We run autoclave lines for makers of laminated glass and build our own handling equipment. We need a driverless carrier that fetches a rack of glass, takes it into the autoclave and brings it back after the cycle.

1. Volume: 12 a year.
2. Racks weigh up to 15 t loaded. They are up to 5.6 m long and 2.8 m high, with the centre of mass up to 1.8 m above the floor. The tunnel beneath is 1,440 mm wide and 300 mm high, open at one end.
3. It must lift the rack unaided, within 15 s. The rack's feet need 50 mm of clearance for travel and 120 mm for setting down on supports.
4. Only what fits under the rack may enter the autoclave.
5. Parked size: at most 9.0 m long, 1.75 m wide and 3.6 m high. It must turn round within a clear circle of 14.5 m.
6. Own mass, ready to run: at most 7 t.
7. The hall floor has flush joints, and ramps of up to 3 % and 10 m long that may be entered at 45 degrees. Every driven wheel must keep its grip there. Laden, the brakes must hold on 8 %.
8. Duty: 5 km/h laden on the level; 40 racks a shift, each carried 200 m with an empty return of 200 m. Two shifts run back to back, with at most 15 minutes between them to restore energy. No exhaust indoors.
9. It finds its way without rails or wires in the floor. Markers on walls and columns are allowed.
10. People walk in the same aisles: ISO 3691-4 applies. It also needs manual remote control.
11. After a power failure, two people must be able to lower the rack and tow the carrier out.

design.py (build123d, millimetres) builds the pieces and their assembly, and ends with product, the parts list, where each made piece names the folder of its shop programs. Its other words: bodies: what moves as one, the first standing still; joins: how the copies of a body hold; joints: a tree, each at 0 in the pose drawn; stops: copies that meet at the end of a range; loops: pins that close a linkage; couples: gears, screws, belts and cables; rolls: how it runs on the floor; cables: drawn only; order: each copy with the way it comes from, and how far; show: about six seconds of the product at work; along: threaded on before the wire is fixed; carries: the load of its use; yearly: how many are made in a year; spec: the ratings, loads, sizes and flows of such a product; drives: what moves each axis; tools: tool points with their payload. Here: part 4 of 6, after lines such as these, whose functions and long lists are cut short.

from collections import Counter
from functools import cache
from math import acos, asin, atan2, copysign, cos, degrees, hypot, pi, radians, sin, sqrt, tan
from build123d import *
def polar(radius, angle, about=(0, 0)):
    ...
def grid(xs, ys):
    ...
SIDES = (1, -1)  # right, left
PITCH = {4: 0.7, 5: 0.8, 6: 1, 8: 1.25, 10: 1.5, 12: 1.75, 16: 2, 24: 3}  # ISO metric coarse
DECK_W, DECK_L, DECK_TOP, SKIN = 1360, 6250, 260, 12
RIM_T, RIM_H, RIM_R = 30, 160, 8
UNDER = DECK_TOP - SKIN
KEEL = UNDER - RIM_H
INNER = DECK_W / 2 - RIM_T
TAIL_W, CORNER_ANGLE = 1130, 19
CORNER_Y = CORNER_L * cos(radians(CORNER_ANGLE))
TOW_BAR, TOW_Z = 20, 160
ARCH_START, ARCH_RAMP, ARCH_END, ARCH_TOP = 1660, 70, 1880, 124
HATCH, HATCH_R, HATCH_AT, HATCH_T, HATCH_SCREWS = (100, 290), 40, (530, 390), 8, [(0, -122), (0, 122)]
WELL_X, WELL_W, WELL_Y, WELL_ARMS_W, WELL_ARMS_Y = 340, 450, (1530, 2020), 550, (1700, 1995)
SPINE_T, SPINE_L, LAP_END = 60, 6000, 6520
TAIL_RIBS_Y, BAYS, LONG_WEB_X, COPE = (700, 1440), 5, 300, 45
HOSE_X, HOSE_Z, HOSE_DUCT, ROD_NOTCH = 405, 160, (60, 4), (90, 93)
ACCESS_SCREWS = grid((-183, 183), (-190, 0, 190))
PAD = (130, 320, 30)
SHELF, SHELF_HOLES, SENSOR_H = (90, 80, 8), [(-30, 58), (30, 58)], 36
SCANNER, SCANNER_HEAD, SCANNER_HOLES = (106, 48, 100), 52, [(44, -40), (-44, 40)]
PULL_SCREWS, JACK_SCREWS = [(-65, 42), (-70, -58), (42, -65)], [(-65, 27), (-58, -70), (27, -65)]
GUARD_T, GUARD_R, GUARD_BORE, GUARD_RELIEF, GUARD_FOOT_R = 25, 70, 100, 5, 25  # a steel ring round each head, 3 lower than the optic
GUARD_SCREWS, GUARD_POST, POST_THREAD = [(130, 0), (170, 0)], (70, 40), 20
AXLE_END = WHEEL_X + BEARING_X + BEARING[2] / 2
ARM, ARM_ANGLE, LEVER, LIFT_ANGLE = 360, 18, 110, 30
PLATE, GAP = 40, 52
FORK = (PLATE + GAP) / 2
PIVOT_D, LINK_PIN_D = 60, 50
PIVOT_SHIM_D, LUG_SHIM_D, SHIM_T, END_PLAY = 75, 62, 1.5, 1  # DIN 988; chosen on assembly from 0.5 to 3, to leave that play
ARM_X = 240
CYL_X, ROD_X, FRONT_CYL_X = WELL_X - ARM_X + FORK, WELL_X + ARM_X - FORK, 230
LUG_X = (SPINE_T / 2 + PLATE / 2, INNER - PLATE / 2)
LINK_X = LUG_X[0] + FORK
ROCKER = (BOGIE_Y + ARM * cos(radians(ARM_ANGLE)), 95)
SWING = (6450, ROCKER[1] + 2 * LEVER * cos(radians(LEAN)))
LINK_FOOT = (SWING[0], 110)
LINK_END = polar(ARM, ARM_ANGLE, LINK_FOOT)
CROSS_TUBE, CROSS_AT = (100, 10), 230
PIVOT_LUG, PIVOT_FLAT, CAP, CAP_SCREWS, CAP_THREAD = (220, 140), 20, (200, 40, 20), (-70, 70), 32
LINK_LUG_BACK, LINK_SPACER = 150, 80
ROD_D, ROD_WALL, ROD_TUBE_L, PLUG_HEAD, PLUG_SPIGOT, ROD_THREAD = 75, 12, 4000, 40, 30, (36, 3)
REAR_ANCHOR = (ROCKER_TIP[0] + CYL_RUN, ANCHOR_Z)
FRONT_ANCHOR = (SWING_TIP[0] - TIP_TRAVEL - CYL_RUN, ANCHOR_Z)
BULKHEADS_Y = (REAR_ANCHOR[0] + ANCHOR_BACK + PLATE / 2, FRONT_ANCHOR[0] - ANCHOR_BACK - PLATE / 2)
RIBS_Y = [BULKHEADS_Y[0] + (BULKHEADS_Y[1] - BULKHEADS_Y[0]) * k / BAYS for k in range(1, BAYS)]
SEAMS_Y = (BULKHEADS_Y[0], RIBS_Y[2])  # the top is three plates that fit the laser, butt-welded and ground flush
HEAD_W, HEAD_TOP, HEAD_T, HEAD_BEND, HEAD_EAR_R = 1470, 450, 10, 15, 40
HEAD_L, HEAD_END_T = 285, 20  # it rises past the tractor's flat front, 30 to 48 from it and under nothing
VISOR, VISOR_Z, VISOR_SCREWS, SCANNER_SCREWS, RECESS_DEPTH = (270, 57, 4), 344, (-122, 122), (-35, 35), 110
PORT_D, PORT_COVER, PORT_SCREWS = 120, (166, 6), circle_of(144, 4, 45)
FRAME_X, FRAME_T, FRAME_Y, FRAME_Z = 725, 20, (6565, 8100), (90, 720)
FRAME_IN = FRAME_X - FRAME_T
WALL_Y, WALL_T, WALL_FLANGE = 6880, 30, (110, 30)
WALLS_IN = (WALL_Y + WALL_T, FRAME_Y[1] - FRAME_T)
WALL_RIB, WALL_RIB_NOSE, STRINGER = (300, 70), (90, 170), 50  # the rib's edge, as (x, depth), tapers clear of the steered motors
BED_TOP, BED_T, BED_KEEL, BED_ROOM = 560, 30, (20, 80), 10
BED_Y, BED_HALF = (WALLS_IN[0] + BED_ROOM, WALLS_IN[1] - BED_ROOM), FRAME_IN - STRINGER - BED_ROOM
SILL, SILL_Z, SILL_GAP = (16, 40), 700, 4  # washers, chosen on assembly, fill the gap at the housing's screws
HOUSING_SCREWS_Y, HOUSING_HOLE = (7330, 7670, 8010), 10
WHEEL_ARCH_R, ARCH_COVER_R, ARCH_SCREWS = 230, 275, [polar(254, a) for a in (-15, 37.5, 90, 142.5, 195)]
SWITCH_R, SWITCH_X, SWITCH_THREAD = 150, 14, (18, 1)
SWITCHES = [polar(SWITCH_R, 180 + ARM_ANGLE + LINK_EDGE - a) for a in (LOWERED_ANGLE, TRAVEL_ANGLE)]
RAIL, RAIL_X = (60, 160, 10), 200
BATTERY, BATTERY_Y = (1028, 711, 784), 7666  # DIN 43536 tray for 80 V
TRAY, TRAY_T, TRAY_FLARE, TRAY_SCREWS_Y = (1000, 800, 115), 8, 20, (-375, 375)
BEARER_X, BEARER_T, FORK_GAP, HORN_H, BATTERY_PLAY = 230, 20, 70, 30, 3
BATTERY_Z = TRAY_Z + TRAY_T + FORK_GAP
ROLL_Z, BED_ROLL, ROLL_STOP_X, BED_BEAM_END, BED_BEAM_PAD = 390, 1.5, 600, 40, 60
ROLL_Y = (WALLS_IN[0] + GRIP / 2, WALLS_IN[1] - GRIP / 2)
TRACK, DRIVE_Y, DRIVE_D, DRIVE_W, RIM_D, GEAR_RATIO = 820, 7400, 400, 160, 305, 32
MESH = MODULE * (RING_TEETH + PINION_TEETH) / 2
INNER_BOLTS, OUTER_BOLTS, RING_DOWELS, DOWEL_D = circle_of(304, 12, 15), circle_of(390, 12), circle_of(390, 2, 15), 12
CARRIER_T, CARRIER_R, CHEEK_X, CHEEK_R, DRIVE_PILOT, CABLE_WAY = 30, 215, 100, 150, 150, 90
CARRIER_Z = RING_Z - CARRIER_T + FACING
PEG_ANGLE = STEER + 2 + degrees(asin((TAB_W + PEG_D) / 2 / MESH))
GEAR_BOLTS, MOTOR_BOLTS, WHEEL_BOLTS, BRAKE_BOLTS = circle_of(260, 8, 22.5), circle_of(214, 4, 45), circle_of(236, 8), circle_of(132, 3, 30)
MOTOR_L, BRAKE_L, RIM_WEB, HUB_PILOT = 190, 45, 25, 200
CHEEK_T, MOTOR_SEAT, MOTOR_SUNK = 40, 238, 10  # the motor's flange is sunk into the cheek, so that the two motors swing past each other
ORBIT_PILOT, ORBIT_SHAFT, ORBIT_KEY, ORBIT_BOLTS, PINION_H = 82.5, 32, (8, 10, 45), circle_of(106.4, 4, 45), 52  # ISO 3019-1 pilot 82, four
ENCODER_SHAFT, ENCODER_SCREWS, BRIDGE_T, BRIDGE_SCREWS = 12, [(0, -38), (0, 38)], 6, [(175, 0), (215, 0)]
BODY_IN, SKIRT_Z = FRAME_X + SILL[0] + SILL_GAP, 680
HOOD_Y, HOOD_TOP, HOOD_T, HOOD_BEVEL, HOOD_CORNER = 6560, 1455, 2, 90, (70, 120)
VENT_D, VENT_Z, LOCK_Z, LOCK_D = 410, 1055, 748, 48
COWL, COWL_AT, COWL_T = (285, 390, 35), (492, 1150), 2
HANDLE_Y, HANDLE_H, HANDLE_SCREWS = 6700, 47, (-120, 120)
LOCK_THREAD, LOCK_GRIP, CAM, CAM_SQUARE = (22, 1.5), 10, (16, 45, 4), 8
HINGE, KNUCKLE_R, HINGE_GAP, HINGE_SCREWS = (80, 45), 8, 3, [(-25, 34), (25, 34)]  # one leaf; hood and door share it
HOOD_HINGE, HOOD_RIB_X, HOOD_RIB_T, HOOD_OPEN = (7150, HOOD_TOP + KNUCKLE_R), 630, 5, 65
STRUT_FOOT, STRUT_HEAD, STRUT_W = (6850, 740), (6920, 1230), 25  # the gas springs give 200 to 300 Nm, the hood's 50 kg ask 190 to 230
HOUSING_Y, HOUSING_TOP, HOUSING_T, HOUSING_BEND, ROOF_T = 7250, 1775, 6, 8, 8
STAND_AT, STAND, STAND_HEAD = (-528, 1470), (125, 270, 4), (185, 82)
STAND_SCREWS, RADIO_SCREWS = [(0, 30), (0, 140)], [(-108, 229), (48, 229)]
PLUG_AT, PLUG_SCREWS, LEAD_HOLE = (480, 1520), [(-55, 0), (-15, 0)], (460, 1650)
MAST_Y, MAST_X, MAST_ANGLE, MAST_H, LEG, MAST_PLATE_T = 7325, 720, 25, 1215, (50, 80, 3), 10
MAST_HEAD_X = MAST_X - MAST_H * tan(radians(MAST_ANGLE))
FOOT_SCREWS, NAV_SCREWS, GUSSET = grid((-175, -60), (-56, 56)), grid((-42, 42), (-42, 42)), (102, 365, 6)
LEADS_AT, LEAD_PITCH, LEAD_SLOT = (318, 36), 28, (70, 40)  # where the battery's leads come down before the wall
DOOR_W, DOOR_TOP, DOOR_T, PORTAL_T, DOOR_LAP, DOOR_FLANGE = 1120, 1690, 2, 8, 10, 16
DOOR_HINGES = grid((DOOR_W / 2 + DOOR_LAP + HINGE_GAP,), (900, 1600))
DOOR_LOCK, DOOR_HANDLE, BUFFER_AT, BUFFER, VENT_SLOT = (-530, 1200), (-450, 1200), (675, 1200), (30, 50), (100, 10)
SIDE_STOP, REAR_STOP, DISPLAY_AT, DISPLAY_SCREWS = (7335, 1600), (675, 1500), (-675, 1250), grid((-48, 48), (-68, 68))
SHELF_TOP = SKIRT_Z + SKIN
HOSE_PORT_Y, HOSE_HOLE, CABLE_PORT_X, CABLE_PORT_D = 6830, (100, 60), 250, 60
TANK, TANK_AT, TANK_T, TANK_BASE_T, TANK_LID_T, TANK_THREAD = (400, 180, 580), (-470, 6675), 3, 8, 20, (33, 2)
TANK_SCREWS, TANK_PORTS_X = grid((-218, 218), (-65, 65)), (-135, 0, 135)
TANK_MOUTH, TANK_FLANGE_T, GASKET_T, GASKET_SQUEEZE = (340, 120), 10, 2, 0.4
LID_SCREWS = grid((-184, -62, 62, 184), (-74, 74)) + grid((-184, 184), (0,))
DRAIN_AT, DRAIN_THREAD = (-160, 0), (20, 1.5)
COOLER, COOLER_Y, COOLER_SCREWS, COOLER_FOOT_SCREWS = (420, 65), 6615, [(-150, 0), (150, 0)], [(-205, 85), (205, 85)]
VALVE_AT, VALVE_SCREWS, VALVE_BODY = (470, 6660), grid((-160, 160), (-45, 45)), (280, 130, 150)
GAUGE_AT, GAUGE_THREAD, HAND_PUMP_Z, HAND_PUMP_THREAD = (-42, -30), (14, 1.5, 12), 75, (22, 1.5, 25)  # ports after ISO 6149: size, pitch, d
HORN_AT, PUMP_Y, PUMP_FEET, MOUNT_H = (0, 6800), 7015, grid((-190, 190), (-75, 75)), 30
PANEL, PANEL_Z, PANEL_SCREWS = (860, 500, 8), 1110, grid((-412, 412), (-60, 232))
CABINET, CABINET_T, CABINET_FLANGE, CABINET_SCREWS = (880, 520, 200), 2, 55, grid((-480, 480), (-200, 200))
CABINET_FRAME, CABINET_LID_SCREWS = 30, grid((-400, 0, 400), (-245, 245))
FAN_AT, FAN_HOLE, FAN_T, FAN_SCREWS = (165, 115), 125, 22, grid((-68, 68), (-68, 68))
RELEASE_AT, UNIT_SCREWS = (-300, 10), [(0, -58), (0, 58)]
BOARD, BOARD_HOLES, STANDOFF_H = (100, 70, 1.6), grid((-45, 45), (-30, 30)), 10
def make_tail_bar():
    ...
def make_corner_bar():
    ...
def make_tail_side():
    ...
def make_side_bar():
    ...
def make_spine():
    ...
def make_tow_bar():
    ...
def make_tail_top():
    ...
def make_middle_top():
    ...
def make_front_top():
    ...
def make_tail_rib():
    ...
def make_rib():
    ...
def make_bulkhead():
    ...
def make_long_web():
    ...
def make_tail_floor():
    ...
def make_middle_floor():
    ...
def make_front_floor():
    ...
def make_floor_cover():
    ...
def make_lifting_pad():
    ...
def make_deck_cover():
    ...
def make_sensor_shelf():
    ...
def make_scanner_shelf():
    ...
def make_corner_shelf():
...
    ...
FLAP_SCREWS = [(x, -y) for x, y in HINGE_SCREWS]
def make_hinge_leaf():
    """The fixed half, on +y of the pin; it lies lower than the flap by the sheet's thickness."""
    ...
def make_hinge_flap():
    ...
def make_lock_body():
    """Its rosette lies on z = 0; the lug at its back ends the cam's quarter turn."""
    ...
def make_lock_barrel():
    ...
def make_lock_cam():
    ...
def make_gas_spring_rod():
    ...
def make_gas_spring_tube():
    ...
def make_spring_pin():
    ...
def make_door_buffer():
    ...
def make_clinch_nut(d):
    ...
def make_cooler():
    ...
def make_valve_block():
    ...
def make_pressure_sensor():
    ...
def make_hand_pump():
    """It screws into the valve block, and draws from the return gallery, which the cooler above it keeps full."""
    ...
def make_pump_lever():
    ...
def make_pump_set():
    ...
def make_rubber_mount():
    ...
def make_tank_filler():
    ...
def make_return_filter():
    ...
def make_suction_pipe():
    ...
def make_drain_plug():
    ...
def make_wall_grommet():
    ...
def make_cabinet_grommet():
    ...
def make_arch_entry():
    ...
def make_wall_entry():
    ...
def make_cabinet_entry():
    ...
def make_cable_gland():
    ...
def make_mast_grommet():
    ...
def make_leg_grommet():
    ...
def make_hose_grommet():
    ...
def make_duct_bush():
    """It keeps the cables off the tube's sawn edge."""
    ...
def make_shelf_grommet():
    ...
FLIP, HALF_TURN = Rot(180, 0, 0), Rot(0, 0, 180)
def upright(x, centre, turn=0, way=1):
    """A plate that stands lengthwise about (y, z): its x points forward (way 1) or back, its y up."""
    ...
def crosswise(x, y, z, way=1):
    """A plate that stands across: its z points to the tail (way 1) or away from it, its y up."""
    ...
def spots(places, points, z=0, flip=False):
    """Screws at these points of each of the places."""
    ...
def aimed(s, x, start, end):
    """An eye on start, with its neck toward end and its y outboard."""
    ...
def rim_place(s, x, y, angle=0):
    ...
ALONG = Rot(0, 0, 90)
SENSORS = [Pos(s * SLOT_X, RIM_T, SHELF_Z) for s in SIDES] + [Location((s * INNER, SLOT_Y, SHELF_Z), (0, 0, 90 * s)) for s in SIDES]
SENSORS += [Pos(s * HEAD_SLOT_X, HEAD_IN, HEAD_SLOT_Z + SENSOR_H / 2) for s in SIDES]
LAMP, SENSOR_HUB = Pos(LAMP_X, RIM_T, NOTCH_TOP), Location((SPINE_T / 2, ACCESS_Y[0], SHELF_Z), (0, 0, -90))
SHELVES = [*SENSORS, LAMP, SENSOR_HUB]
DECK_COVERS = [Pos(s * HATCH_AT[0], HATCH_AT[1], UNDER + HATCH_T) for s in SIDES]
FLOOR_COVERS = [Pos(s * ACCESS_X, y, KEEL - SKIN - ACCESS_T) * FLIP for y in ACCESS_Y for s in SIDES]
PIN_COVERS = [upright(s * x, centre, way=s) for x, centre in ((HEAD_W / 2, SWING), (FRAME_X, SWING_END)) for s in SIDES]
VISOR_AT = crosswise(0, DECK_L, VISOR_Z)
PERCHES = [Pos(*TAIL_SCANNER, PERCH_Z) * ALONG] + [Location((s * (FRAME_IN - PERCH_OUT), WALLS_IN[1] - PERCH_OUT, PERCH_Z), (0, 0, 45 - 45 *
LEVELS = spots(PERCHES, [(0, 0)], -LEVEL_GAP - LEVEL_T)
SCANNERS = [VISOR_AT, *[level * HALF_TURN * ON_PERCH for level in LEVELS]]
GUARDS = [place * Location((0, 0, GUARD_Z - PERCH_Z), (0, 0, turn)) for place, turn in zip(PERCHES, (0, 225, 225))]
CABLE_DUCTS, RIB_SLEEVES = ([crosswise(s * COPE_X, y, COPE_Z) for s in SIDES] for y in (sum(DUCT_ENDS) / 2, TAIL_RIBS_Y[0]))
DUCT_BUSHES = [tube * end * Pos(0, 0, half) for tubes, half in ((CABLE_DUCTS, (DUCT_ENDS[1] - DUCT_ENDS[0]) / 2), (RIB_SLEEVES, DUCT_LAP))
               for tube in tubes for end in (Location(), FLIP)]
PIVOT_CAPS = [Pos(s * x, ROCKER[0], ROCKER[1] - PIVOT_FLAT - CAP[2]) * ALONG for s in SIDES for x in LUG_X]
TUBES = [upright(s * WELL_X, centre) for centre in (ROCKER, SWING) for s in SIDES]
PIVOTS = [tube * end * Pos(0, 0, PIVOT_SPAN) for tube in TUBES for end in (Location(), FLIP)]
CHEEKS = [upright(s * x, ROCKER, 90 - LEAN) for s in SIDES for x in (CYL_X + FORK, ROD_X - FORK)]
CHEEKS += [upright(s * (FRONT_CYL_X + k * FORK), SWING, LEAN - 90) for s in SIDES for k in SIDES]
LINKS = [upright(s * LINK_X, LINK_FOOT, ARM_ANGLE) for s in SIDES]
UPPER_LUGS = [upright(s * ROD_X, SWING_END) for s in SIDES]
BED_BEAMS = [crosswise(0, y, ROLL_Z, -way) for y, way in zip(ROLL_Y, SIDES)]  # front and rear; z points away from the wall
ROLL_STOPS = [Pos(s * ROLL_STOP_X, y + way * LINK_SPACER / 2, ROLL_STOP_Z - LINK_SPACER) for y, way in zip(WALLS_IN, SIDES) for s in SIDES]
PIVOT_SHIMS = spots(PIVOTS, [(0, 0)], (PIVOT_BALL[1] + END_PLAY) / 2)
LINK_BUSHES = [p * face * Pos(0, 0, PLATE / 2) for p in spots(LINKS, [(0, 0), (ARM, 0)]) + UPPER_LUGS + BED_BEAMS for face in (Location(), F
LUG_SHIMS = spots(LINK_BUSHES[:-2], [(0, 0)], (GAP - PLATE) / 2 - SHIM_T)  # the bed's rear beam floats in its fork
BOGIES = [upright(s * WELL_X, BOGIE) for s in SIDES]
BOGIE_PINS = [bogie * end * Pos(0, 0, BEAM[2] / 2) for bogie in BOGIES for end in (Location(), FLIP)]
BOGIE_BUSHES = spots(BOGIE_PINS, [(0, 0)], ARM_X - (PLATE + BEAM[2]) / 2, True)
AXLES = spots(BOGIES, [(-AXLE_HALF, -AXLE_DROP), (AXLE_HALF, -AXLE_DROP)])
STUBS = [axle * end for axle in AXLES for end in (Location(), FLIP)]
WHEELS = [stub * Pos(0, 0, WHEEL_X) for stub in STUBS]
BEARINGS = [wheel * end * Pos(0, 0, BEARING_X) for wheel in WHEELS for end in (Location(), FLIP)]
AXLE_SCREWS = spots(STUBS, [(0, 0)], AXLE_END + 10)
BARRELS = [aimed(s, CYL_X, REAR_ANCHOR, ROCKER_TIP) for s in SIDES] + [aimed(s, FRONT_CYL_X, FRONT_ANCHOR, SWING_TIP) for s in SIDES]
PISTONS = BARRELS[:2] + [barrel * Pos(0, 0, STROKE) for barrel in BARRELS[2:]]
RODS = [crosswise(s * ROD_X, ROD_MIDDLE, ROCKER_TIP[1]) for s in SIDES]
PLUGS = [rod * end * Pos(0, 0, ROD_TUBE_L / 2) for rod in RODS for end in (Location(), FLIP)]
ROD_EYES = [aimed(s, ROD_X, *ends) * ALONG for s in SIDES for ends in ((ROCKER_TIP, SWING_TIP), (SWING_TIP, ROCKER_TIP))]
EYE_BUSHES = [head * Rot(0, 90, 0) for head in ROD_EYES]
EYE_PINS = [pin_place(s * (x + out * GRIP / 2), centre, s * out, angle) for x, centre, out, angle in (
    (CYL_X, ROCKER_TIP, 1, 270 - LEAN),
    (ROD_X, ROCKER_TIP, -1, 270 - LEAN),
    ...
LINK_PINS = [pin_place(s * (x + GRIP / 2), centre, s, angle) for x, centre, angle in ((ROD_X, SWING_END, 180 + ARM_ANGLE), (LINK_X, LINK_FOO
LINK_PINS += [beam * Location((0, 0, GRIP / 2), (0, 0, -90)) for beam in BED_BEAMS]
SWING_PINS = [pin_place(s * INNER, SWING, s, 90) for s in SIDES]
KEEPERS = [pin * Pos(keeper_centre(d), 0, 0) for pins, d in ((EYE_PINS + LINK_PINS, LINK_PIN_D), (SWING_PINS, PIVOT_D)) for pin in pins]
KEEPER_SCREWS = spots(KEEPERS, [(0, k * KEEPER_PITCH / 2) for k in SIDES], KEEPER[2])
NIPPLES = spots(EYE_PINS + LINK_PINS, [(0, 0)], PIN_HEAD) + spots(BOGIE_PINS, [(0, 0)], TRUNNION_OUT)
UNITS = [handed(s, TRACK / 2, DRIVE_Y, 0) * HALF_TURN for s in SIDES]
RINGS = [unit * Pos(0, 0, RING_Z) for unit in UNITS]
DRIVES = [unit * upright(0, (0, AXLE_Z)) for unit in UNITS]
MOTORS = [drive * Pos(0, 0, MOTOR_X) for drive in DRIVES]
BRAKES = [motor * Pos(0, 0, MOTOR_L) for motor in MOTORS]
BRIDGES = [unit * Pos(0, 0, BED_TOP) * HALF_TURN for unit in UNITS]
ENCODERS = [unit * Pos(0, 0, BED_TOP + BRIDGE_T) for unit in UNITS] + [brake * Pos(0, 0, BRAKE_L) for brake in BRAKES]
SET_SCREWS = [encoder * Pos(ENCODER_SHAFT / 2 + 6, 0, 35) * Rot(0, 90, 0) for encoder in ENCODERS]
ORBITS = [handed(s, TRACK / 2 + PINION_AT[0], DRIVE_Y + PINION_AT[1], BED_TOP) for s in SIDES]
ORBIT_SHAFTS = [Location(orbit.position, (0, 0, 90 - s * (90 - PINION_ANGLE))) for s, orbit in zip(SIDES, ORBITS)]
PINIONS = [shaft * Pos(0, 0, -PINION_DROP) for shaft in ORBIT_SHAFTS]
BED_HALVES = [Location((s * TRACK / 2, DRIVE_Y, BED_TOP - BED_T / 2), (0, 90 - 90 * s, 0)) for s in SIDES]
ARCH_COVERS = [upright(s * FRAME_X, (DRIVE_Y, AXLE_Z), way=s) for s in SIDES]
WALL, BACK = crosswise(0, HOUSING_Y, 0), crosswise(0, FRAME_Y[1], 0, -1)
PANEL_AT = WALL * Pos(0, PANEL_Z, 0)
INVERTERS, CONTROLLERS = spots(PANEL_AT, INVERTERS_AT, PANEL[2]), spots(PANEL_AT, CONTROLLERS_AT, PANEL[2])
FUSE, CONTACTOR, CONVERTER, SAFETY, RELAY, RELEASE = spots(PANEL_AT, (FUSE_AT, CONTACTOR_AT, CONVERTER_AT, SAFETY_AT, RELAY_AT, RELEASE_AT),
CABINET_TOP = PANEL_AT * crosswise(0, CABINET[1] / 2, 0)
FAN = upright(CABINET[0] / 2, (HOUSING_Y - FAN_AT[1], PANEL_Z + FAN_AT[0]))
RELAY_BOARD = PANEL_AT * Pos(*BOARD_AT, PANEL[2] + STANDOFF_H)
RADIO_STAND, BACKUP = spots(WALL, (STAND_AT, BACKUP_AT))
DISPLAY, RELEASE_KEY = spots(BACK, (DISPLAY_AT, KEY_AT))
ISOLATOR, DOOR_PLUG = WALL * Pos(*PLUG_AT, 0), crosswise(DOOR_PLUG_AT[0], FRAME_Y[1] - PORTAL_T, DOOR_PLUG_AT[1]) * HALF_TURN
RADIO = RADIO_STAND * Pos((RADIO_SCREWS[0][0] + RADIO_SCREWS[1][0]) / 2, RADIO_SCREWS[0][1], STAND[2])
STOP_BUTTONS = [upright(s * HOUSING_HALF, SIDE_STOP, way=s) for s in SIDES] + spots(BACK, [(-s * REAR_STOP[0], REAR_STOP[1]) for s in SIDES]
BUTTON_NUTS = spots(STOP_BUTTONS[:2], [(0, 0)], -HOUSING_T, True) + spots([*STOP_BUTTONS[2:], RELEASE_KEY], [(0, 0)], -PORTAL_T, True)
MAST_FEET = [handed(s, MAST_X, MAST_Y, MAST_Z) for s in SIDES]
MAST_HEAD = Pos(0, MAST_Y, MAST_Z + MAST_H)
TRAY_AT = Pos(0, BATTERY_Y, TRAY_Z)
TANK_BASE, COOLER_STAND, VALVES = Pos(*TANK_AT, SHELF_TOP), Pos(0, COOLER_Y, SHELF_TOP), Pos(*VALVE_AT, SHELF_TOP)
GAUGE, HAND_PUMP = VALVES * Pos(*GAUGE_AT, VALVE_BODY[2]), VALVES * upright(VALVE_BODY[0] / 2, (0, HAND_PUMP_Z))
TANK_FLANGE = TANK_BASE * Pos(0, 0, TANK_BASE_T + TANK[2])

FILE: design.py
TANK_LID = TANK_FLANGE * Pos(0, 0, TANK_FLANGE_T + GASKET_T - GASKET_SQUEEZE)
TANK_FITTINGS = spots(TANK_LID, [(x, 0) for x in TANK_PORTS_X], TANK_LID_T)
PUMP = Pos(0, PUMP_Y, BED_TOP + MOUNT_H)
LOCKS = [crosswise(0, HOOD_Y, LOCK_Z), BACK * Pos(*DOOR_LOCK, DOOR_T) * Rot(0, 0, -90)]
LOCK_NUTS = spots(LOCKS, [(0, 0)], -HOOD_T, True)
HANDLES = [Pos(0, HANDLE_Y, HOOD_TOP), BACK * Pos(*DOOR_HANDLE, DOOR_T) * ALONG]
HINGES = [Pos(s * HOOD_RIB_X, *HOOD_HINGE) for s in SIDES] + [BACK * Pos(*at, DOOR_T + KNUCKLE_R) * Rot(0, 0, -90) for at in DOOR_HINGES]
RIB_FACE = HOOD_RIB_X - HOOD_RIB_T / 2
STRUTS = [aimed(s, RIB_FACE - STRUT_W / 2, STRUT_FOOT, STRUT_HEAD) for s in SIDES]
SPRING_PINS = [upright(s * RIB_FACE, at, way=-s) for at in (STRUT_HEAD, STRUT_FOOT) for s in SIDES]
SPRING_NUTS = spots(SPRING_PINS[:2], [(0, 0)], -HOOD_RIB_T, True)
HOUSING_SCREWS = [upright(s * HOUSING_HALF, (y, SILL_Z), way=s) for s in SIDES for y in HOUSING_SCREWS_Y]

# Screws by their job: (standard, size, length, places). All are class 10.9, set with medium thread locker
SCREWS = {
    "Keeper screw": ("ISO4762", 10, 25, KEEPER_SCREWS),
    "Cap screw": ("ISO4762", 16, 45, spots(PIVOT_CAPS, [(x, 0) for x in CAP_SCREWS], 0, True)),
    "Axle screw": ("ISO4762", 16, 35, AXLE_SCREWS),
    "Sensor screw": ("ISO4762", 6, 45, spots(SHELVES, SHELF_HOLES, -SENSOR_H, True)),
    "Deck cover screw": ("ISO10642", 8, 25, spots(DECK_COVERS, HATCH_SCREWS)),
    "Floor cover screw": ("ISO10642", 6, 16, spots(FLOOR_COVERS, ACCESS_SCREWS)),
    "Cover screw": ("ISO7380", 8, 25, spots(PIN_COVERS, PORT_SCREWS, PORT_COVER[1]) + spots(ARCH_COVERS, ARCH_SCREWS, PORT_COVER[1])),
    "Visor screw": ("ISO7380", 6, 12, spots(VISOR_AT, [(x, 0) for x in SCANNER_SCREWS + VISOR_SCREWS], VISOR[2])),
    "Shelf screw": ("ISO4762", 6, 55, spots(LEVELS, SCANNER_HOLES, -SCANNER[1], True)),
    "Pull screw": ("ISO4762", 6, 20, spots(LEVELS, PULL_SCREWS, 0, True)),
    "Jack screw": ("ISO4026", 6, 16, spots(PERCHES, JACK_SCREWS, -16, True)),
    "Guard screw": ("ISO10642", 12, 40, spots(GUARDS, GUARD_SCREWS, -GUARD_T, True)),
    "Ring bolt": ("ISO4762", 16, 55, spots(UNITS, OUTER_BOLTS, CARRIER_Z, True) + spots(UNITS, INNER_BOLTS, BED_TOP)),
    "Gear bolt": ("ISO4762", 12, 55, spots(DRIVES, GEAR_BOLTS, CHEEK_X + CHEEK_T)),
    "Wheel bolt": ("ISO4762", 12, 45, spots(DRIVES, WHEEL_BOLTS, -RIM_WEB, True)),
    "Motor screw": ("ISO4762", 10, 35, spots(MOTORS, MOTOR_BOLTS, 14)),
    "Brake screw": ("ISO4762", 6, 55, spots(BRAKES, BRAKE_BOLTS, BRAKE_L)),
    "Encoder screw": ("ISO4762", 4, 10, spots(ENCODERS, ENCODER_SCREWS, 3)),
    "Bridge screw": ("ISO4762", 8, 20, spots(BRIDGES, BRIDGE_SCREWS, BRIDGE_T)),
    "Steering motor screw": ("ISO4762", 12, 45, spots(ORBITS, ORBIT_BOLTS, 18)),
    "Pinion screw": ("ISO4762", 8, 20, spots(PINIONS, [(0, 0)], -6, True)),
    "Housing screw": ("ISO7380", 8, 25, HOUSING_SCREWS),
    "Hinge screw": ("ISO7380", 6, 16, spots(HINGES, HINGE_SCREWS, -HOOD_T)),
    "Flap screw": ("ISO7380", 6, 10, spots(HINGES, FLAP_SCREWS, -KNUCKLE_R - HOOD_T, True)),
    "Lock screw": ("ISO7380", 6, 10, spots(LOCKS, [(0, 0)], -LOCK_GRIP - CAM[2], True)),
    "Handle screw": ("ISO7380", 6, 12, spots(HANDLES, [(x, 0) for x in HANDLE_SCREWS], -HOOD_T, True)),
    "Mast screw": ("ISO4762", 8, 20, spots(MAST_FEET, FOOT_SCREWS)),
    "Scanner screw": ("ISO4762", 6, 20, spots(MAST_HEAD, NAV_SCREWS, 0, True)),
    "Tray screw": ("ISO4762", 10, 20, spots(TRAY_AT, grid((RAIL_X, -RAIL_X), TRAY_SCREWS_Y), TRAY_T)),
    "Tank lid screw": ("ISO4762", 6, 30, spots(TANK_LID, LID_SCREWS, TANK_LID_T)),
    "Tank screw": ("ISO4762", 8, 20, spots(TANK_BASE, TANK_SCREWS, TANK_BASE_T)),
    "Cooler screw": ("ISO4762", 8, 16, spots(COOLER_STAND, COOLER_SCREWS, COOLER_Z - SHELF_TOP - COOLER_STAND_T, True) + spots(COOLER_STAND, COOLER_FOOT_SCREWS, COOLER_STAND_T)),
    "Valve screw": ("ISO4762", 8, 25, spots(VALVES, VALVE_SCREWS, 12)),
    "Pump screw": ("ISO4762", 8, 16, spots(PUMP, PUMP_FEET, 8)),
    "Panel screw": ("ISO4762", 6, 16, spots(PANEL_AT, PANEL_SCREWS, PANEL[2])),
    "Unit screw": ("ISO4762", 6, 12, spots(PANEL_AT, PANEL_TAPPED, PANEL[2] + 6) + spots(BACKUP, UNIT_SCREWS, 6)),
    "Board screw": ("ISO4762", 3, 6, spots(RELAY_BOARD, BOARD_HOLES, BOARD[2])),
    "Cabinet screw": ("ISO4762", 6, 8, spots(PANEL_AT, CABINET_SCREWS, CABINET_T)),
    "Cabinet lid screw": ("ISO7380", 6, 10, spots(PANEL_AT, CABINET_LID_SCREWS, CABINET[2] + CABINET_T)),
    "Fan screw": ("ISO4762", 4, 30, spots(FAN, FAN_SCREWS, FAN_T)),
    "Stand screw": ("ISO7380", 6, 10, spots(RADIO_STAND, STAND_SCREWS, STAND[2])),
    "Radio screw": ("ISO7380", 6, 16, spots(RADIO_STAND, RADIO_SCREWS, STAND[2] + 6)),
    "Display screw": ("ISO7380", 6, 16, spots(DISPLAY, DISPLAY_SCREWS, 6)),
    "Plug screw": ("ISO4762", 6, 50, spots([ISOLATOR, DOOR_PLUG], PLUG_SCREWS, PLUG_T)),
}
SCREW_KINDS = {"ISO4762": make_cap_screw, "ISO7380": make_button_screw, "ISO10642": make_sunk_screw, "ISO4026": make_set_screw}


def copies(part, places):
    return [place * part for place in places]


def screws(name):
    standard, size, length, places = SCREWS[name]
    return copies(SCREW_KINDS[standard](size, length), places)


if __name__ == "__main__":
    assembly = Compound(children=[
        Pos(0, 0, UNDER) * make_tail_top(),  # Tail top-1
        Pos(0, SEAMS_Y[0], UNDER) * make_middle_top(),  # Middle top-1
        Pos(0, SEAMS_Y[1], UNDER) * make_front_top(),  # Front top-1
        Pos(-TAIL_W / 2, 0, KEEL) * make_tail_bar(),  # Tail bar-1
        *copies(make_corner_bar(), [rim_place(s, TAIL_W / 2, 0, CORNER_ANGLE) for s in SIDES]),  # Corner bar
        *copies(make_tail_side(), [Pos(x, CORNER_Y, KEEL) * ALONG for x in (DECK_W / 2, -INNER)]),  # Tail side
        *copies(make_side_bar(), [rim_place(s, DECK_W / 2, ARCH_END) for s in SIDES]),  # Side bar
        Pos(0, LAP_END - SPINE_L / 2, KEEL) * ALONG * make_spine(),  # Spine-1
        Pos(0, RIM_T - TOW_BAR / 2, TOW_Z - TOW_BAR / 2) * make_tow_bar(),  # Tow bar-1
        *copies(make_tail_rib(), [crosswise(s * SPINE_T / 2, y, KEEL, s) for y in TAIL_RIBS_Y for s in SIDES]),  # Tail rib
        *copies(make_rib(), [crosswise(s * SPINE_T / 2, y, KEEL, s) for y in RIBS_Y for s in SIDES]),  # Rib
        *copies(make_bulkhead(), [crosswise(s * SPINE_T / 2, y, KEEL, s) for y in BULKHEADS_Y for s in SIDES]),  # Bulkhead
        *copies(make_long_web(), [upright(s * LONG_WEB_X, (BULKHEADS_Y[0] + PLATE / 2, KEEL)) for s in SIDES]),  # Long web
        *copies(make_hose_duct(), [crosswise(s * HOSE_X, sum(BULKHEADS_Y) / 2, HOSE_Z) for s in SIDES]),  # Hose duct
        *copies(make_cable_duct(), CABLE_DUCTS),  # Cable duct
        *copies(make_rib_sleeve(), RIB_SLEEVES),  # Rib sleeve
        *copies(make_duct_bush(), DUCT_BUSHES),  # Duct bush
        Pos(0, TAIL_RIBS_Y[0], KEEL - SKIN) * make_tail_floor(),  # Tail floor-1
        Pos(0, BULKHEADS_Y[0], KEEL - SKIN) * make_middle_floor(),  # Middle floor-1
        Pos(0, BULKHEADS_Y[1], KEEL - SKIN) * make_front_floor(),  # Front floor-1
        *copies(make_floor_cover(), FLOOR_COVERS),  # Floor cover
        *copies(make_lifting_pad(), [Pos(s * HATCH_AT[0], HATCH_AT[1], UNDER - PAD[2]) for s in SIDES]),  # Lifting pad
        *copies(make_deck_cover(), DECK_COVERS),  # Deck cover
        *copies(make_sensor_shelf(), SHELVES),  # Sensor shelf
        *copies(make_distance_sensor(), SENSORS),  # Distance sensor
        LAMP * make_spot_lamp(),  # Spot lamp-1
        SENSOR_HUB * make_sensor_hub(),  # Sensor hub-1
        *copies(make_pivot_lug(), [upright(s * x, ROCKER) for s in SIDES for x in LUG_X]),  # Pivot lug
        *copies(make_pivot_cap(), PIVOT_CAPS),  # Pivot cap
        *copies(make_anchor_lug(), [upright(s * (x + k * FORK), at, way=way) for x, at, way in ((CYL_X, REAR_ANCHOR, 1), (FRONT_CYL_X, FRONT_ANCHOR, -1)) for s in SIDES for k in SIDES]),  # Anchor lug
        Pos(0, DECK_L, 0) * make_crosshead_shell(),  # Crosshead shell-1
        *copies(make_crosshead_end(), [upright(s * (HEAD_W - HEAD_END_T) / 2, SWING) for s in SIDES]),  # Crosshead end
        *copies(make_inner_web(), [upright(s * LUG_X[0], SWING) for s in SIDES]),  # Inner web
        *copies(make_outer_web(), [upright(s * LUG_X[1], SWING) for s in SIDES]),  # Outer web
        *copies(make_link_spacer(), [Pos(s * LINK_X, LINK_FOOT[0] - LINK_LUG_BACK + LINK_SPACER / 2, LINK_FOOT[1] - LINK_SPACER / 2) for s in SIDES]),  # Link spacer
        *copies(make_deck_link_lug(), [upright(s * (LINK_X + FORK), LINK_FOOT, way=-1) for s in SIDES]),  # Deck link lug
        *copies(make_pin_cover(), PIN_COVERS[:2]),  # Pin cover
        *copies(make_pin_cover(), PIN_COVERS[2:]),  # Frame pin cover
        VISOR_AT * make_scanner_visor(),  # Scanner visor-1
        PERCHES[0] * make_scanner_shelf(),  # Scanner shelf-1
        *copies(make_corner_shelf(), PERCHES[1:]),  # Corner shelf
        *copies(make_levelling_plate(), LEVELS),  # Levelling plate
        *copies(make_guard_post(), spots(GUARDS[1:], [(POST_MIDDLE, 0)])),  # Guard post
        *copies(make_scanner_guard(), GUARDS),  # Scanner guard
        *copies(make_safety_scanner(), SCANNERS),  # Safety scanner
        *copies(make_torque_tube(), TUBES),  # Torque tube
        *copies(make_pivot_race(), PIVOTS),  # Pivot bearing race
        *copies(make_pivot_ball(), PIVOTS),  # Pivot bearing ball
        *copies(make_shim(PIVOT_D, PIVOT_SHIM_D, SHIM_T), PIVOT_SHIMS),  # Pivot shim
        *copies(make_rocker_arm(), [upright(s * WELL_X + k * ARM_X, ROCKER, -ARM_ANGLE) for s in SIDES for k in SIDES]),  # Rocker arm

        *copies(make_swing_arm(), [upright(s * (ROD_X + k * FORK), SWING, ARM_ANGLE) for s in SIDES for k in SIDES]),  # Swing arm
        *copies(make_lever_cheek(), CHEEKS),  # Lever cheek
        upright(0, polar(CROSS_AT, ARM_ANGLE, SWING)) * make_cross_member(),  # Cross member-1
        *copies(make_lower_link(), LINKS),  # Lower link
        *copies(make_link_bush(), LINK_BUSHES),  # Link bush
        *copies(make_shim(LINK_PIN_D, LUG_SHIM_D, SHIM_T), LUG_SHIMS),  # Lug shim
        *copies(make_bogie_beam(), BOGIES),  # Bogie beam
        *copies(make_bogie_web(), BOGIES),  # Bogie web
        *copies(make_bogie_bush(), BOGIE_BUSHES),  # Bogie bush
        *copies(make_axle(), AXLES),  # Axle
        *copies(make_web_spacer(), STUBS),  # Web spacer
        *copies(make_bearing_spacer(), WHEELS),  # Bearing spacer
        *copies(make_axle_washer(), spots(STUBS, [(0, 0)], AXLE_END)),  # Axle washer
        *copies(make_wheel_hub(), WHEELS),  # Wheel hub
        *copies(make_load_tyre(), WHEELS),  # Load tyre
        *copies(make_bearing_inner(), BEARINGS),  # Bearing inner ring
        *copies(make_bearing_outer(), BEARINGS),  # Bearing outer ring
        *copies(make_cylinder_barrel(), BARRELS),  # Cylinder barrel
        *copies(make_cylinder_rod(), PISTONS),  # Cylinder rod
        *copies(make_rod_tube(), RODS),  # Rod tube
        *copies(make_rod_plug(), PLUGS[::2]),  # Rod plug
        *copies(make_left_hand_plug(), PLUGS[1::2]),  # Left hand plug
        *copies(make_rod_eye(), ROD_EYES[::2]),  # Rod eye
        *copies(make_left_hand_eye(), ROD_EYES[1::2]),  # Left hand eye
        *copies(make_eye_bush(), EYE_BUSHES),  # Eye bush
        *copies(make_nut(ROD_THREAD[0], 55, 18), spots(PLUGS[::2], [(0, 0)], PLUG_HEAD)),  # Rod nut
        *copies(make_nut(ROD_THREAD[0], 55, 18), spots(PLUGS[1::2], [(0, 0)], PLUG_HEAD)),  # Left hand nut
        *copies(make_link_pin(), EYE_PINS),  # Eye pin
        *copies(make_link_pin(), LINK_PINS),  # Link pin
        *copies(make_bogie_pin(), BOGIE_PINS),  # Bogie pin
        *copies(make_swing_pin(), SWING_PINS),  # Swing pin
        *copies(make_rocker_pin(), [upright(s * WELL_X, ROCKER, -90) for s in SIDES]),  # Rocker pin
        *copies(make_keeper(), KEEPERS),  # Keeper
        *copies(make_grease_nipple(), NIPPLES),  # Grease nipple
        *copies(make_frame_side(), [upright(s * (FRAME_X - FRAME_T / 2), (DRIVE_Y, AXLE_Z)) for s in SIDES]),  # Frame side
        crosswise(0, WALLS_IN[0], FRAME_Z[0]) * make_front_wall(),  # Front wall-1
        Pos(0, WALLS_IN[0] + WALL_FLANGE[0] / 2, FRAME_Z[0]) * make_wall_flange(),  # Wall flange-1
        Pos(0, WALLS_IN[0], ROLL_Z - LINK_LUG_BACK - PLATE / 2) * make_wall_rib(),  # Wall rib-1
        *copies(make_frame_stringer(), [Pos(s * (FRAME_IN - STRINGER / 2), sum(WALLS_IN) / 2, SHELF_TOP - STRINGER) * ALONG for s in SIDES]),  # Frame stringer
        crosswise(0, FRAME_Y[0], HEAD_TOP) * make_apron(),  # Apron-1
        crosswise(0, WALLS_IN[1], FRAME_Z[0], -1) * make_rear_wall(),  # Rear wall-1
        Pos(0, FRAME_Y[1] - TOW_BAR / 2, TOW_Z - TOW_BAR / 2) * make_tow_bar(),  # Rear tow bar-1
        *copies(make_deck_link_lug(), [beam * Location((0, 0, -k * FORK), (0, 0, -90)) for beam in BED_BEAMS for k in SIDES]),  # Bed lug
        *copies(make_link_spacer(), [Pos(0, y, ROLL_Z - LINK_LUG_BACK) * ALONG for y in ROLL_Y]),  # Bed lug spacer
        *copies(make_link_spacer(), ROLL_STOPS),  # Roll stop
        *copies(make_bed_beam(), BED_BEAMS),  # Bed beam
        BED_HALVES[0] * make_bed_plate(),  # Bed plate-1
        BED_HALVES[1] * make_left_bed_plate(),  # Left bed plate-1
        Pos(0, sum(BED_Y) / 2, BED_TOP - BED_T - BED_KEEL[1]) * ALONG * make_bed_keel(),  # Bed keel-1
        *copies(make_steering_stop(), spots(UNITS, [polar(MESH, 180 + k * PEG_ANGLE) for k in SIDES], CARRIER_Z)),  # Steering stop
        Pos(0, NOSE_Y, SKIRT_Z) * make_hood_shelf(),  # Hood shelf-1
        *copies(make_sill(), [upright(s * (FRAME_X + SILL[0] / 2), (SILL_Y[0], SILL_Z)) for s in SIDES]),  # Sill
        crosswise(0, NOSE_Y, LOCK_Z) * make_lock_tab(),  # Lock tab-1
        *copies(make_spring_lug(), [upright(s * (RIB_FACE + SKIN / 2), STRUT_FOOT) for s in SIDES]),  # Spring lug
        *copies(make_upper_lug(), UPPER_LUGS),  # Upper lug
        *copies(make_lower_lug(), [upright(s * (LINK_X + k * FORK), LINK_END) for s in SIDES for k in SIDES]),  # Lower lug
        upright(SWITCH_X, LINK_END) * make_switch_plate(),  # Switch plate-1
        *copies(make_limit_switch(), spots(upright(SWITCH_X, LINK_END), SWITCHES)),  # Limit switch
        *copies(make_nut(SWITCH_THREAD[0], 24, 4), spots(upright(SWITCH_X, LINK_END), SWITCHES, -SKIN / 2, True)),  # Switch nut
        *copies(make_arch_cover(), ARCH_COVERS),  # Arch cover
        *copies(make_battery_rail(), [Pos(s * RAIL_X, BATTERY_Y, BED_TOP + RAIL[1] / 2) * ALONG for s in SIDES]),  # Battery rail
        TRAY_AT * make_battery_tray(),  # Battery tray-1
        *copies(make_battery_bearer(), [TRAY_AT * upright(s * BEARER_X, (0, TRAY_T)) for s in SIDES]),  # Battery bearer
        Pos(0, BATTERY_Y, BATTERY_Z) * make_battery(),  # Battery-1
        *copies(make_carrier_plate(), spots(UNITS, [(0, 0)], CARRIER_Z)),  # Carrier plate
        *copies(make_carrier_cheek(), spots(DRIVES, [(0, 0)], CHEEK_X)),  # Carrier cheek
        *copies(make_carrier_gusset(), [unit * crosswise(0, k * (CHEEK_R - GUSSET_T / 2), CARRIER_Z) for unit in UNITS for k in SIDES]),  # Carrier gusset
        *copies(make_encoder_stalk(), RINGS),  # Encoder stalk
        *copies(make_dowel(), spots(RINGS, RING_DOWELS, -22)),  # Ring dowel
        *copies(make_ring_outer(), RINGS),  # Slewing ring outer
        *copies(make_ring_inner(), RINGS),  # Slewing ring inner
        *copies(make_gear_spindle(), DRIVES),  # Gear spindle
        *copies(make_gear_hub(), DRIVES),  # Gear hub
        *copies(make_sun_shaft(), DRIVES),  # Sun shaft
        *copies(make_motor_stator(), MOTORS),  # Motor stator
        *copies(make_motor_rotor(), MOTORS),  # Motor rotor
        *copies(make_brake(), BRAKES),  # Brake
        *copies(make_brake_disc(), BRAKES),  # Brake disc
        *copies(make_drive_rim(), DRIVES),  # Drive rim
        *copies(make_drive_tyre(), DRIVES),  # Drive tyre
        *copies(make_encoder_bridge(), BRIDGES),  # Encoder bridge
        *copies(make_encoder_case(), ENCODERS[:2]),  # Steering encoder
        *copies(make_encoder_rotor(), ENCODERS[:2]),  # Steering encoder rotor
        *copies(make_encoder_case(), ENCODERS[2:]),  # Motor encoder
        *copies(make_encoder_rotor(), ENCODERS[2:]),  # Motor encoder rotor
        *copies(make_set_screw(4, 6), SET_SCREWS),  # Set screw
        *copies(make_orbit_motor(), ORBITS),  # Steering motor
        *copies(make_orbit_shaft(), ORBIT_SHAFTS),  # Steering motor shaft
        *copies(make_key(), spots(PINIONS, [(ORBIT_SHAFT / 2 - 1, 0)], PINION_H / 2)),  # Key
        *copies(make_steering_pinion(), PINIONS),  # Steering pinion
        *copies(make_pinion_washer(), spots(PINIONS, [(0, 0)], 0, True)),  # Pinion washer
        Pos(0, NOSE_Y, 0) * make_hood_shell(),  # Hood shell-1
        Pos(0, HOOD_Y, 0) * make_hood_front(),  # Hood front-1
        crosswise(COWL_AT[0], HOOD_Y, COWL_AT[1]) * make_inlet_cowl(),  # Inlet cowl-1
        *copies(make_hood_rib(), [upright(s * HOOD_RIB_X, STRUT_HEAD) for s in SIDES]),  # Hood rib
        Pos(0, HOOD_HINGE[0], 0) * make_hood_arch(),  # Hood arch-1
        *copies(make_hinge_leaf(), HINGES),  # Hinge leaf
        *copies(make_hinge_flap(), HINGES),  # Hinge flap
        *copies(make_gas_spring_rod(), STRUTS),  # Gas spring rod
        *copies(make_gas_spring_tube(), STRUTS),  # Gas spring tube
        *copies(make_spring_pin(), SPRING_PINS),  # Spring pin
        *copies(make_nut(8, 13, 6.8), SPRING_NUTS),  # Spring nut
        *copies(make_lock_body(), LOCKS),  # Lock body
        *copies(make_lock_barrel(), LOCKS),  # Lock barrel
        *copies(make_lock_cam(), LOCKS),  # Lock cam
        *copies(make_nut(LOCK_THREAD[0], 27, 5), LOCK_NUTS),  # Lock nut
        HANDLES[0] * make_hood_handle(),  # Hood handle-1
        HANDLES[1] * make_hood_handle(),  # Door handle-1
        BACK * Pos(*BUFFER_AT) * make_door_buffer(),  # Door buffer-1
        *copies(make_shim(8.4, 21, SILL_GAP), spots(HOUSING_SCREWS, [(0, 0)], -HOUSING_T, True)),  # Housing washer
        Pos(0, HOUSING_Y, 0) * make_housing_shell(),  # Housing shell-1
        *copies(make_housing_side(), [upright(s * (HOUSING_HALF - HOUSING_T / 2), (HOUSING_Y + RETURN, SKIRT_Z)) for s in SIDES]),  # Housing side
        Pos(0, HOUSING_Y, EAVES_Z) * make_roof(),  # Roof-1
        BACK * make_door_frame(),  # Door frame-1
        BACK * make_battery_door(),  # Battery door-1
        RADIO_STAND * make_radio_stand(),  # Radio stand-1
        RADIO * make_radio(),  # Radio receiver-1
        *copies(make_battery_socket(), [ISOLATOR, DOOR_PLUG]),  # Battery socket
        *copies(make_battery_plug(), [ISOLATOR, DOOR_PLUG]),  # Battery plug
        DISPLAY * make_display(),  # Display-1
        RELEASE_KEY * make_release_key(),  # Release key-1
        BACKUP * make_backup_unit(),  # Backup unit-1
        WALL * Pos(*WALL_HOLE) * make_wall_grommet(),  # Wall grommet-1
        WALL * Pos(*LEAD_HOLE) * make_wall_entry(),  # Wall entry-1
        Pos(LEADS_AT[0], HOUSING_Y - LEADS_AT[1], HOOD_TOP - HOOD_T) * make_arch_entry(),  # Arch entry-1
        WALL * Pos(*RADIO_HOLE) * make_cable_gland(),  # Cable gland-1
        *copies(make_nut(LEAD_BORE, 22, 5), spots(WALL, [RADIO_HOLE], -HOUSING_T, True)),  # Gland nut
        MAST_HEAD * Pos(*BEACON_HOLE, MAST_PLATE_T) * make_mast_grommet(),  # Mast grommet-1
        Pos(CABLE_PORT_X, HOSE_PORT_Y, SHELF_TOP) * make_shelf_grommet(),  # Shelf grommet-1
        *copies(make_hose_grommet(), [Pos(s * HOSE_X, HOSE_PORT_Y, SHELF_TOP) for s in SIDES]),  # Hose grommet
        MAST_HEAD * Pos(MAST_HEAD_X, 0, MAST_PLATE_T) * make_leg_grommet(),  # Leg grommet-1
        *copies(make_stop_button(), STOP_BUTTONS),  # Stop button
        *copies(make_nut(22, 28, 6), BUTTON_NUTS),  # Button nut
        *copies(make_mast_foot(), spots(MAST_FEET, [(0, 0)], -MAST_PLATE_T / 2)),  # Mast foot
        *copies(make_mast_leg(), [foot * Rot(0, -MAST_ANGLE, 0) for foot in MAST_FEET]),  # Mast leg
        *copies(make_mast_gusset(), [foot * crosswise(-LEG[0] / 2 / cos(radians(MAST_ANGLE)), 0, 0) for foot in MAST_FEET]),  # Mast gusset
        MAST_HEAD * make_mast_head(),  # Mast head-1
        MAST_HEAD * Pos(0, 0, MAST_PLATE_T) * make_navigation_scanner(),  # Navigation scanner-1
        MAST_HEAD * FLIP * make_beacon_base(),  # Beacon base-1
        MAST_HEAD * FLIP * make_beacon_lens(),  # Beacon lens-1
        TANK_BASE * make_tank_base(),  # Tank base-1
        *copies(make_tank_wall(), [TANK_BASE * Pos(0, 0, TANK_BASE_T) * turn for turn in (Location(), HALF_TURN)]),  # Tank wall
        TANK_FLANGE * make_tank_flange(),  # Tank flange-1
        TANK_FLANGE * Pos(0, 0, TANK_FLANGE_T) * make_tank_gasket(),  # Tank gasket-1
        TANK_LID * make_tank_lid(),  # Tank lid-1
        TANK_BASE * Pos(*DRAIN_AT) * FLIP * make_drain_plug(),  # Drain plug-1
        TANK_FITTINGS[0] * make_tank_filler(),  # Tank filler-1
        TANK_FITTINGS[1] * make_return_filter(),  # Return filter-1
        TANK_FITTINGS[2] * ALONG * make_suction_pipe(),  # Suction pipe-1
        COOLER_STAND * make_cooler_stand(),  # Cooler stand-1
        Pos(0, COOLER_Y, COOLER_Z) * make_cooler(),  # Oil cooler-1
        VALVES * make_valve_block(),  # Valve block-1
        GAUGE * make_pressure_sensor(),  # Pressure sensor-1
        HAND_PUMP * make_hand_pump(),  # Hand pump-1
        HAND_PUMP * make_pump_lever(),  # Pump lever-1
        Pos(*HORN_AT, SHELF_TOP) * make_horn(),  # Horn-1
        *copies(make_rubber_mount(), spots(PUMP, PUMP_FEET, -MOUNT_H)),  # Pump mount
        PUMP * make_pump_set(),  # Pump set-1
        PANEL_AT * make_mounting_plate(),  # Mounting plate-1
        PANEL_AT * make_cabinet_cover(),  # Cabinet cover-1
        PANEL_AT * crosswise(0, -(CABINET[1] + CABINET_T) / 2, 0) * make_cabinet_end(),  # Cabinet end-1
        CABINET_TOP * make_cabinet_top(),  # Cabinet top-1
        CABINET_TOP * Pos(*TOP_HOLE) * make_cabinet_grommet(),  # Cabinet grommet-1
        CABINET_TOP * Pos(*LEADS_AT) * make_cabinet_entry(),  # Cabinet entry-1
        PANEL_AT * Pos(0, 0, CABINET[2]) * make_cabinet_lid(),  # Cabinet lid-1
        *copies(make_clinch_nut(6), spots(PANEL_AT, CABINET_LID_SCREWS, CABINET[2] - CABINET_T, True)),  # Clinch nut
        *copies(make_clinch_nut(4), spots(FAN, FAN_SCREWS, -CABINET_T, True)),  # Fan nut
        FAN * make_filter_fan(),  # Filter fan-1
        *copies(make_inverter(), INVERTERS),  # Inverter
        *copies(make_controller(), CONTROLLERS),  # Controller
        FUSE * make_fuse(),  # Main fuse-1
        CONTACTOR * make_contactor(),  # Contactor-1
        CONVERTER * make_converter(),  # Converter-1
        SAFETY * make_safety_controller(),  # Safety controller-1
        RELAY * make_safety_relay(),  # Safety relay-1
        RELEASE * make_release_relay(),  # Release relay-1
        *copies(make_standoff(), spots(RELAY_BOARD, BOARD_HOLES, -STANDOFF_H)),  # Standoff
        RELAY_BOARD * make_relay_board(),  # Relay board-1
        *screws("Keeper screw"),  # Keeper screw

        *screws("Cap screw"),  # Cap screw
        *screws("Axle screw"),  # Axle screw
        *screws("Sensor screw"),  # Sensor screw
        *screws("Deck cover screw"),  # Deck cover screw
        *screws("Floor cover screw"),  # Floor cover screw
        *screws("Cover screw"),  # Cover screw
        *screws("Visor screw"),  # Visor screw
        *screws("Shelf screw"),  # Shelf screw
        *screws("Pull screw"),  # Pull screw
        *screws("Jack screw"),  # Jack screw
        *screws("Guard screw"),  # Guard screw
        *screws("Ring bolt"),  # Ring bolt
        *screws("Gear bolt"),  # Gear bolt
        *screws("Wheel bolt"),  # Wheel bolt
        *screws("Motor screw"),  # Motor screw
        *screws("Brake screw"),  # Brake screw
        *screws("Encoder screw"),  # Encoder screw
        *screws("Bridge screw"),  # Bridge screw
        *screws("Steering motor screw"),  # Steering motor screw
        *screws("Pinion screw"),  # Pinion screw
        *screws("Housing screw"),  # Housing screw
        *screws("Hinge screw"),  # Hinge screw
        *screws("Flap screw"),  # Flap screw
        *screws("Lock screw"),  # Lock screw
        *screws("Handle screw"),  # Handle screw
        *screws("Mast screw"),  # Mast screw
        *screws("Scanner screw"),  # Scanner screw
        *screws("Tray screw"),  # Tray screw
        *screws("Tank lid screw"),  # Tank lid screw
        *screws("Tank screw"),  # Tank screw
        *screws("Cooler screw"),  # Cooler screw
        *screws("Valve screw"),  # Valve screw
        *screws("Pump screw"),  # Pump screw
        *screws("Panel screw"),  # Panel screw
        *screws("Unit screw"),  # Unit screw
        *screws("Board screw"),  # Board screw
        *screws("Cabinet screw"),  # Cabinet screw
        *screws("Cabinet lid screw"),  # Cabinet lid screw
        *screws("Fan screw"),  # Fan screw
        *screws("Stand screw"),  # Stand screw
        *screws("Radio screw"),  # Radio screw
        *screws("Display screw"),  # Display screw
        *screws("Plug screw"),  # Plug screw
    ])


# ---------------------------------------------------------------- the product

HANDS = ((1, "right", 1), (2, "left", -1))
YELLOW, BLACK, RED, DECK_BLACK = "#f2b200 paint", "#1e2024 paint", "#a8443c paint", "#2c2f36 paint"
S355, S235, DC01, CRMO, BRONZE = "structural steel S355", "mild steel S235", "steel DC01", "alloy steel 42CrMo4", "phosphor bronze"


def made(material, finish, *names):
    return {name: {"folder": name.lower().replace(" ", "_"), "material": material, "finish": finish} for name in names}


def bought(what, finish, grams, *threads, material="steel"):
    return {"bought": what, "finish": finish, "material": material, "grams": grams, **({"threads": [t for group in threads for t in group]} if threads else {})}


def thread(d, points, start, end, pitch=None, male=False):
    return [{"male": male, "d": d, "pitch": pitch or PITCH[d], "from": [x, y, start], "to": [x, y, end]} for x, y in points]


def stud(d, start, end, pitch=None):
    return thread(d, AXIS, start, end, pitch, male=True)


def left_handed(threads):
    return [{**one, "left": True} for one in threads]


AXIS = [(0, 0)]
CYLINDER = "hydraulic cylinder 125/56 x 57, 210 bar, with load-holding valve, and steel bushes of 50 in its eyes"
ROLLER = "sealed spherical roller bearing SB 22210 SS C3, 50 x 90 x 23"
SLEWING = "sealed ball slewing ring 460 x 230 x 60, module 5, 90 teeth"
REDUCER = "planetary wheel gearbox 32:1, 2000 Nm, with tapered roller bearings and face seal"
MOTOR = "brushless AC traction motor 80 V 4.5 kW, 18 Nm rated, 43 Nm peak"
BRAKE = "spring-applied brake 24 V 50 W, 60 Nm, with varistor"
SPHERICAL = "sealed, maintenance-free spherical plain bearing GE 60 UK-2RS, 60 x 90 x 44, ISO 12240-1"
CONNECTOR = "battery plug and socket 320 A, EN 1175"
PLUNGER = "screw-in hand pump M22x1.5, 10 cm3 a stroke, with check valves and lever, which a detent holds upright"
ORBIT = "orbital hydraulic motor 250 cm3, 560 Nm, with cross-port relief valves"
ABSOLUTE = "absolute hollow-shaft safety encoder 58 with spring tether, CANopen Safety, PL d, 24 V"
INCREMENTAL = "incremental hollow-shaft safety encoder 58 with spring tether, 1024 lines sine and cosine, PL d, 24 V"
STRUT = "gas spring 10/22, 400 N, stroke 340, damped at full length, with eyes of 10"
BUTT_HINGE = "steel butt hinge 80 x 90, stepped for a 2 mm lid, flap tapped M6"
CAM_LOCK = "quarter-turn lock M22 with rosette 48, key and detent"
BEACON = "flashing LED beacon 24 V 6 W"
COLLAR = [{"male": False, "d": 4, "pitch": PITCH[4], "from": [13, 0, 35], "to": [ENCODER_SHAFT / 2, 0, 35]}]
VALVE_THREADS = thread(GAUGE_THREAD[0], [GAUGE_AT], VALVE_BODY[2], VALVE_BODY[2] - GAUGE_THREAD[2] - 3, GAUGE_THREAD[1])
VALVE_THREADS += [{"male": False, "d": HAND_PUMP_THREAD[0], "pitch": HAND_PUMP_THREAD[1], "from": [VALVE_BODY[0] / 2, 0, HAND_PUMP_Z],
                   "to": [VALVE_BODY[0] / 2 - HAND_PUMP_THREAD[2] - 3, 0, HAND_PUMP_Z]}]

PIECES = {
    **made(S355, DECK_BLACK, "Tail top", "Middle top", "Front top", "Deck cover"),
    **made(S355, YELLOW, "Tail bar", "Corner bar", "Tail side", "Side bar", "Spine", "Tow bar", "Tail rib", "Rib", "Bulkhead", "Long web", "Tail floor", "Middle floor",
           "Front floor", "Floor cover", "Lifting pad", "Sensor shelf", "Pivot lug", "Anchor lug", "Crosshead shell", "Crosshead end", "Inner web", "Outer web",
           "Link spacer", "Deck link lug", "Hose duct", "Cable duct", "Rib sleeve", "Scanner shelf"),
    **made(S355, BLACK, "Corner shelf", "Guard post", "Scanner guard"),
    **made(S355, RED, "Torque tube", "Rocker arm", "Lever cheek", "Bogie beam", "Bogie web", "Rod tube", "Rod plug", "Left hand plug", "Lower link", "Wheel hub"),
    **made(S355, BLACK, "Swing arm", "Cross member", "Frame side", "Front wall", "Wall flange", "Rear wall", "Bed plate", "Bed keel", "Steering stop", "Hood shelf", "Sill", "Lock tab", "Upper lug", "Lower lug",
           "Left bed plate", "Spring lug", "Switch plate", "Battery rail", "Carrier plate", "Carrier cheek", "Carrier gusset", "Drive rim"),
    **made(S355, BLACK, "Wall rib", "Frame stringer", "Bed beam"),
    "Bed lug": {"folder": "deck_link_lug", "material": S355, "finish": BLACK},
    "Rear tow bar": {"folder": "tow_bar", "material": S355, "finish": BLACK},
    **{name: {"folder": "link_spacer", "material": S355, "finish": BLACK} for name in ("Bed lug spacer", "Roll stop")},
    **made(S235, BLACK, "Arch cover", "Battery tray", "Housing shell", "Housing side", "Roof", "Door frame", "Mast foot", "Mast leg", "Mast gusset", "Mast head", "Tank base", "Tank wall",
           "Tank flange", "Tank lid", "Cooler stand", "Battery bearer"),
    **made(S235, BLACK, "Apron", "Hood shell", "Hood front", "Hood rib", "Hood arch", "Battery door"),
    **made(DC01, BLACK, "Inlet cowl"),
    **made(DC01, "#c5c7c4 paint", "Cabinet cover", "Cabinet end", "Cabinet top", "Cabinet lid"),
    **made(S235, "#b4b8bf paint", "Scanner visor", "Radio stand"),
    **made(S355, "zinc steel", "Pivot cap", "Keeper", "Encoder bridge", "Levelling plate"),
    **made("steel C45", "zinc steel", "Web spacer", "Bearing spacer", "Axle washer", "Pinion washer", "Encoder stalk"),
    **made(CRMO, "steel", "Link pin", "Bogie pin", "Swing pin", "Rocker pin", "Axle", "Steering pinion"),
    "Eye pin": {"folder": "link_pin", "material": CRMO, "finish": "steel"},
    **made(CRMO, "blackened steel", "Rod eye", "Left hand eye"),
    **made(BRONZE, "bronze", "Link bush", "Bogie bush"),
    **made(S235, YELLOW, "Pin cover"),
    "Frame pin cover": {"folder": "pin_cover", "material": S235, "finish": BLACK},
    **made("rubber NBR", "black rubber", "Tank gasket"),
    **made("aluminium 5052-H32", "aluminium", "Mounting plate"),
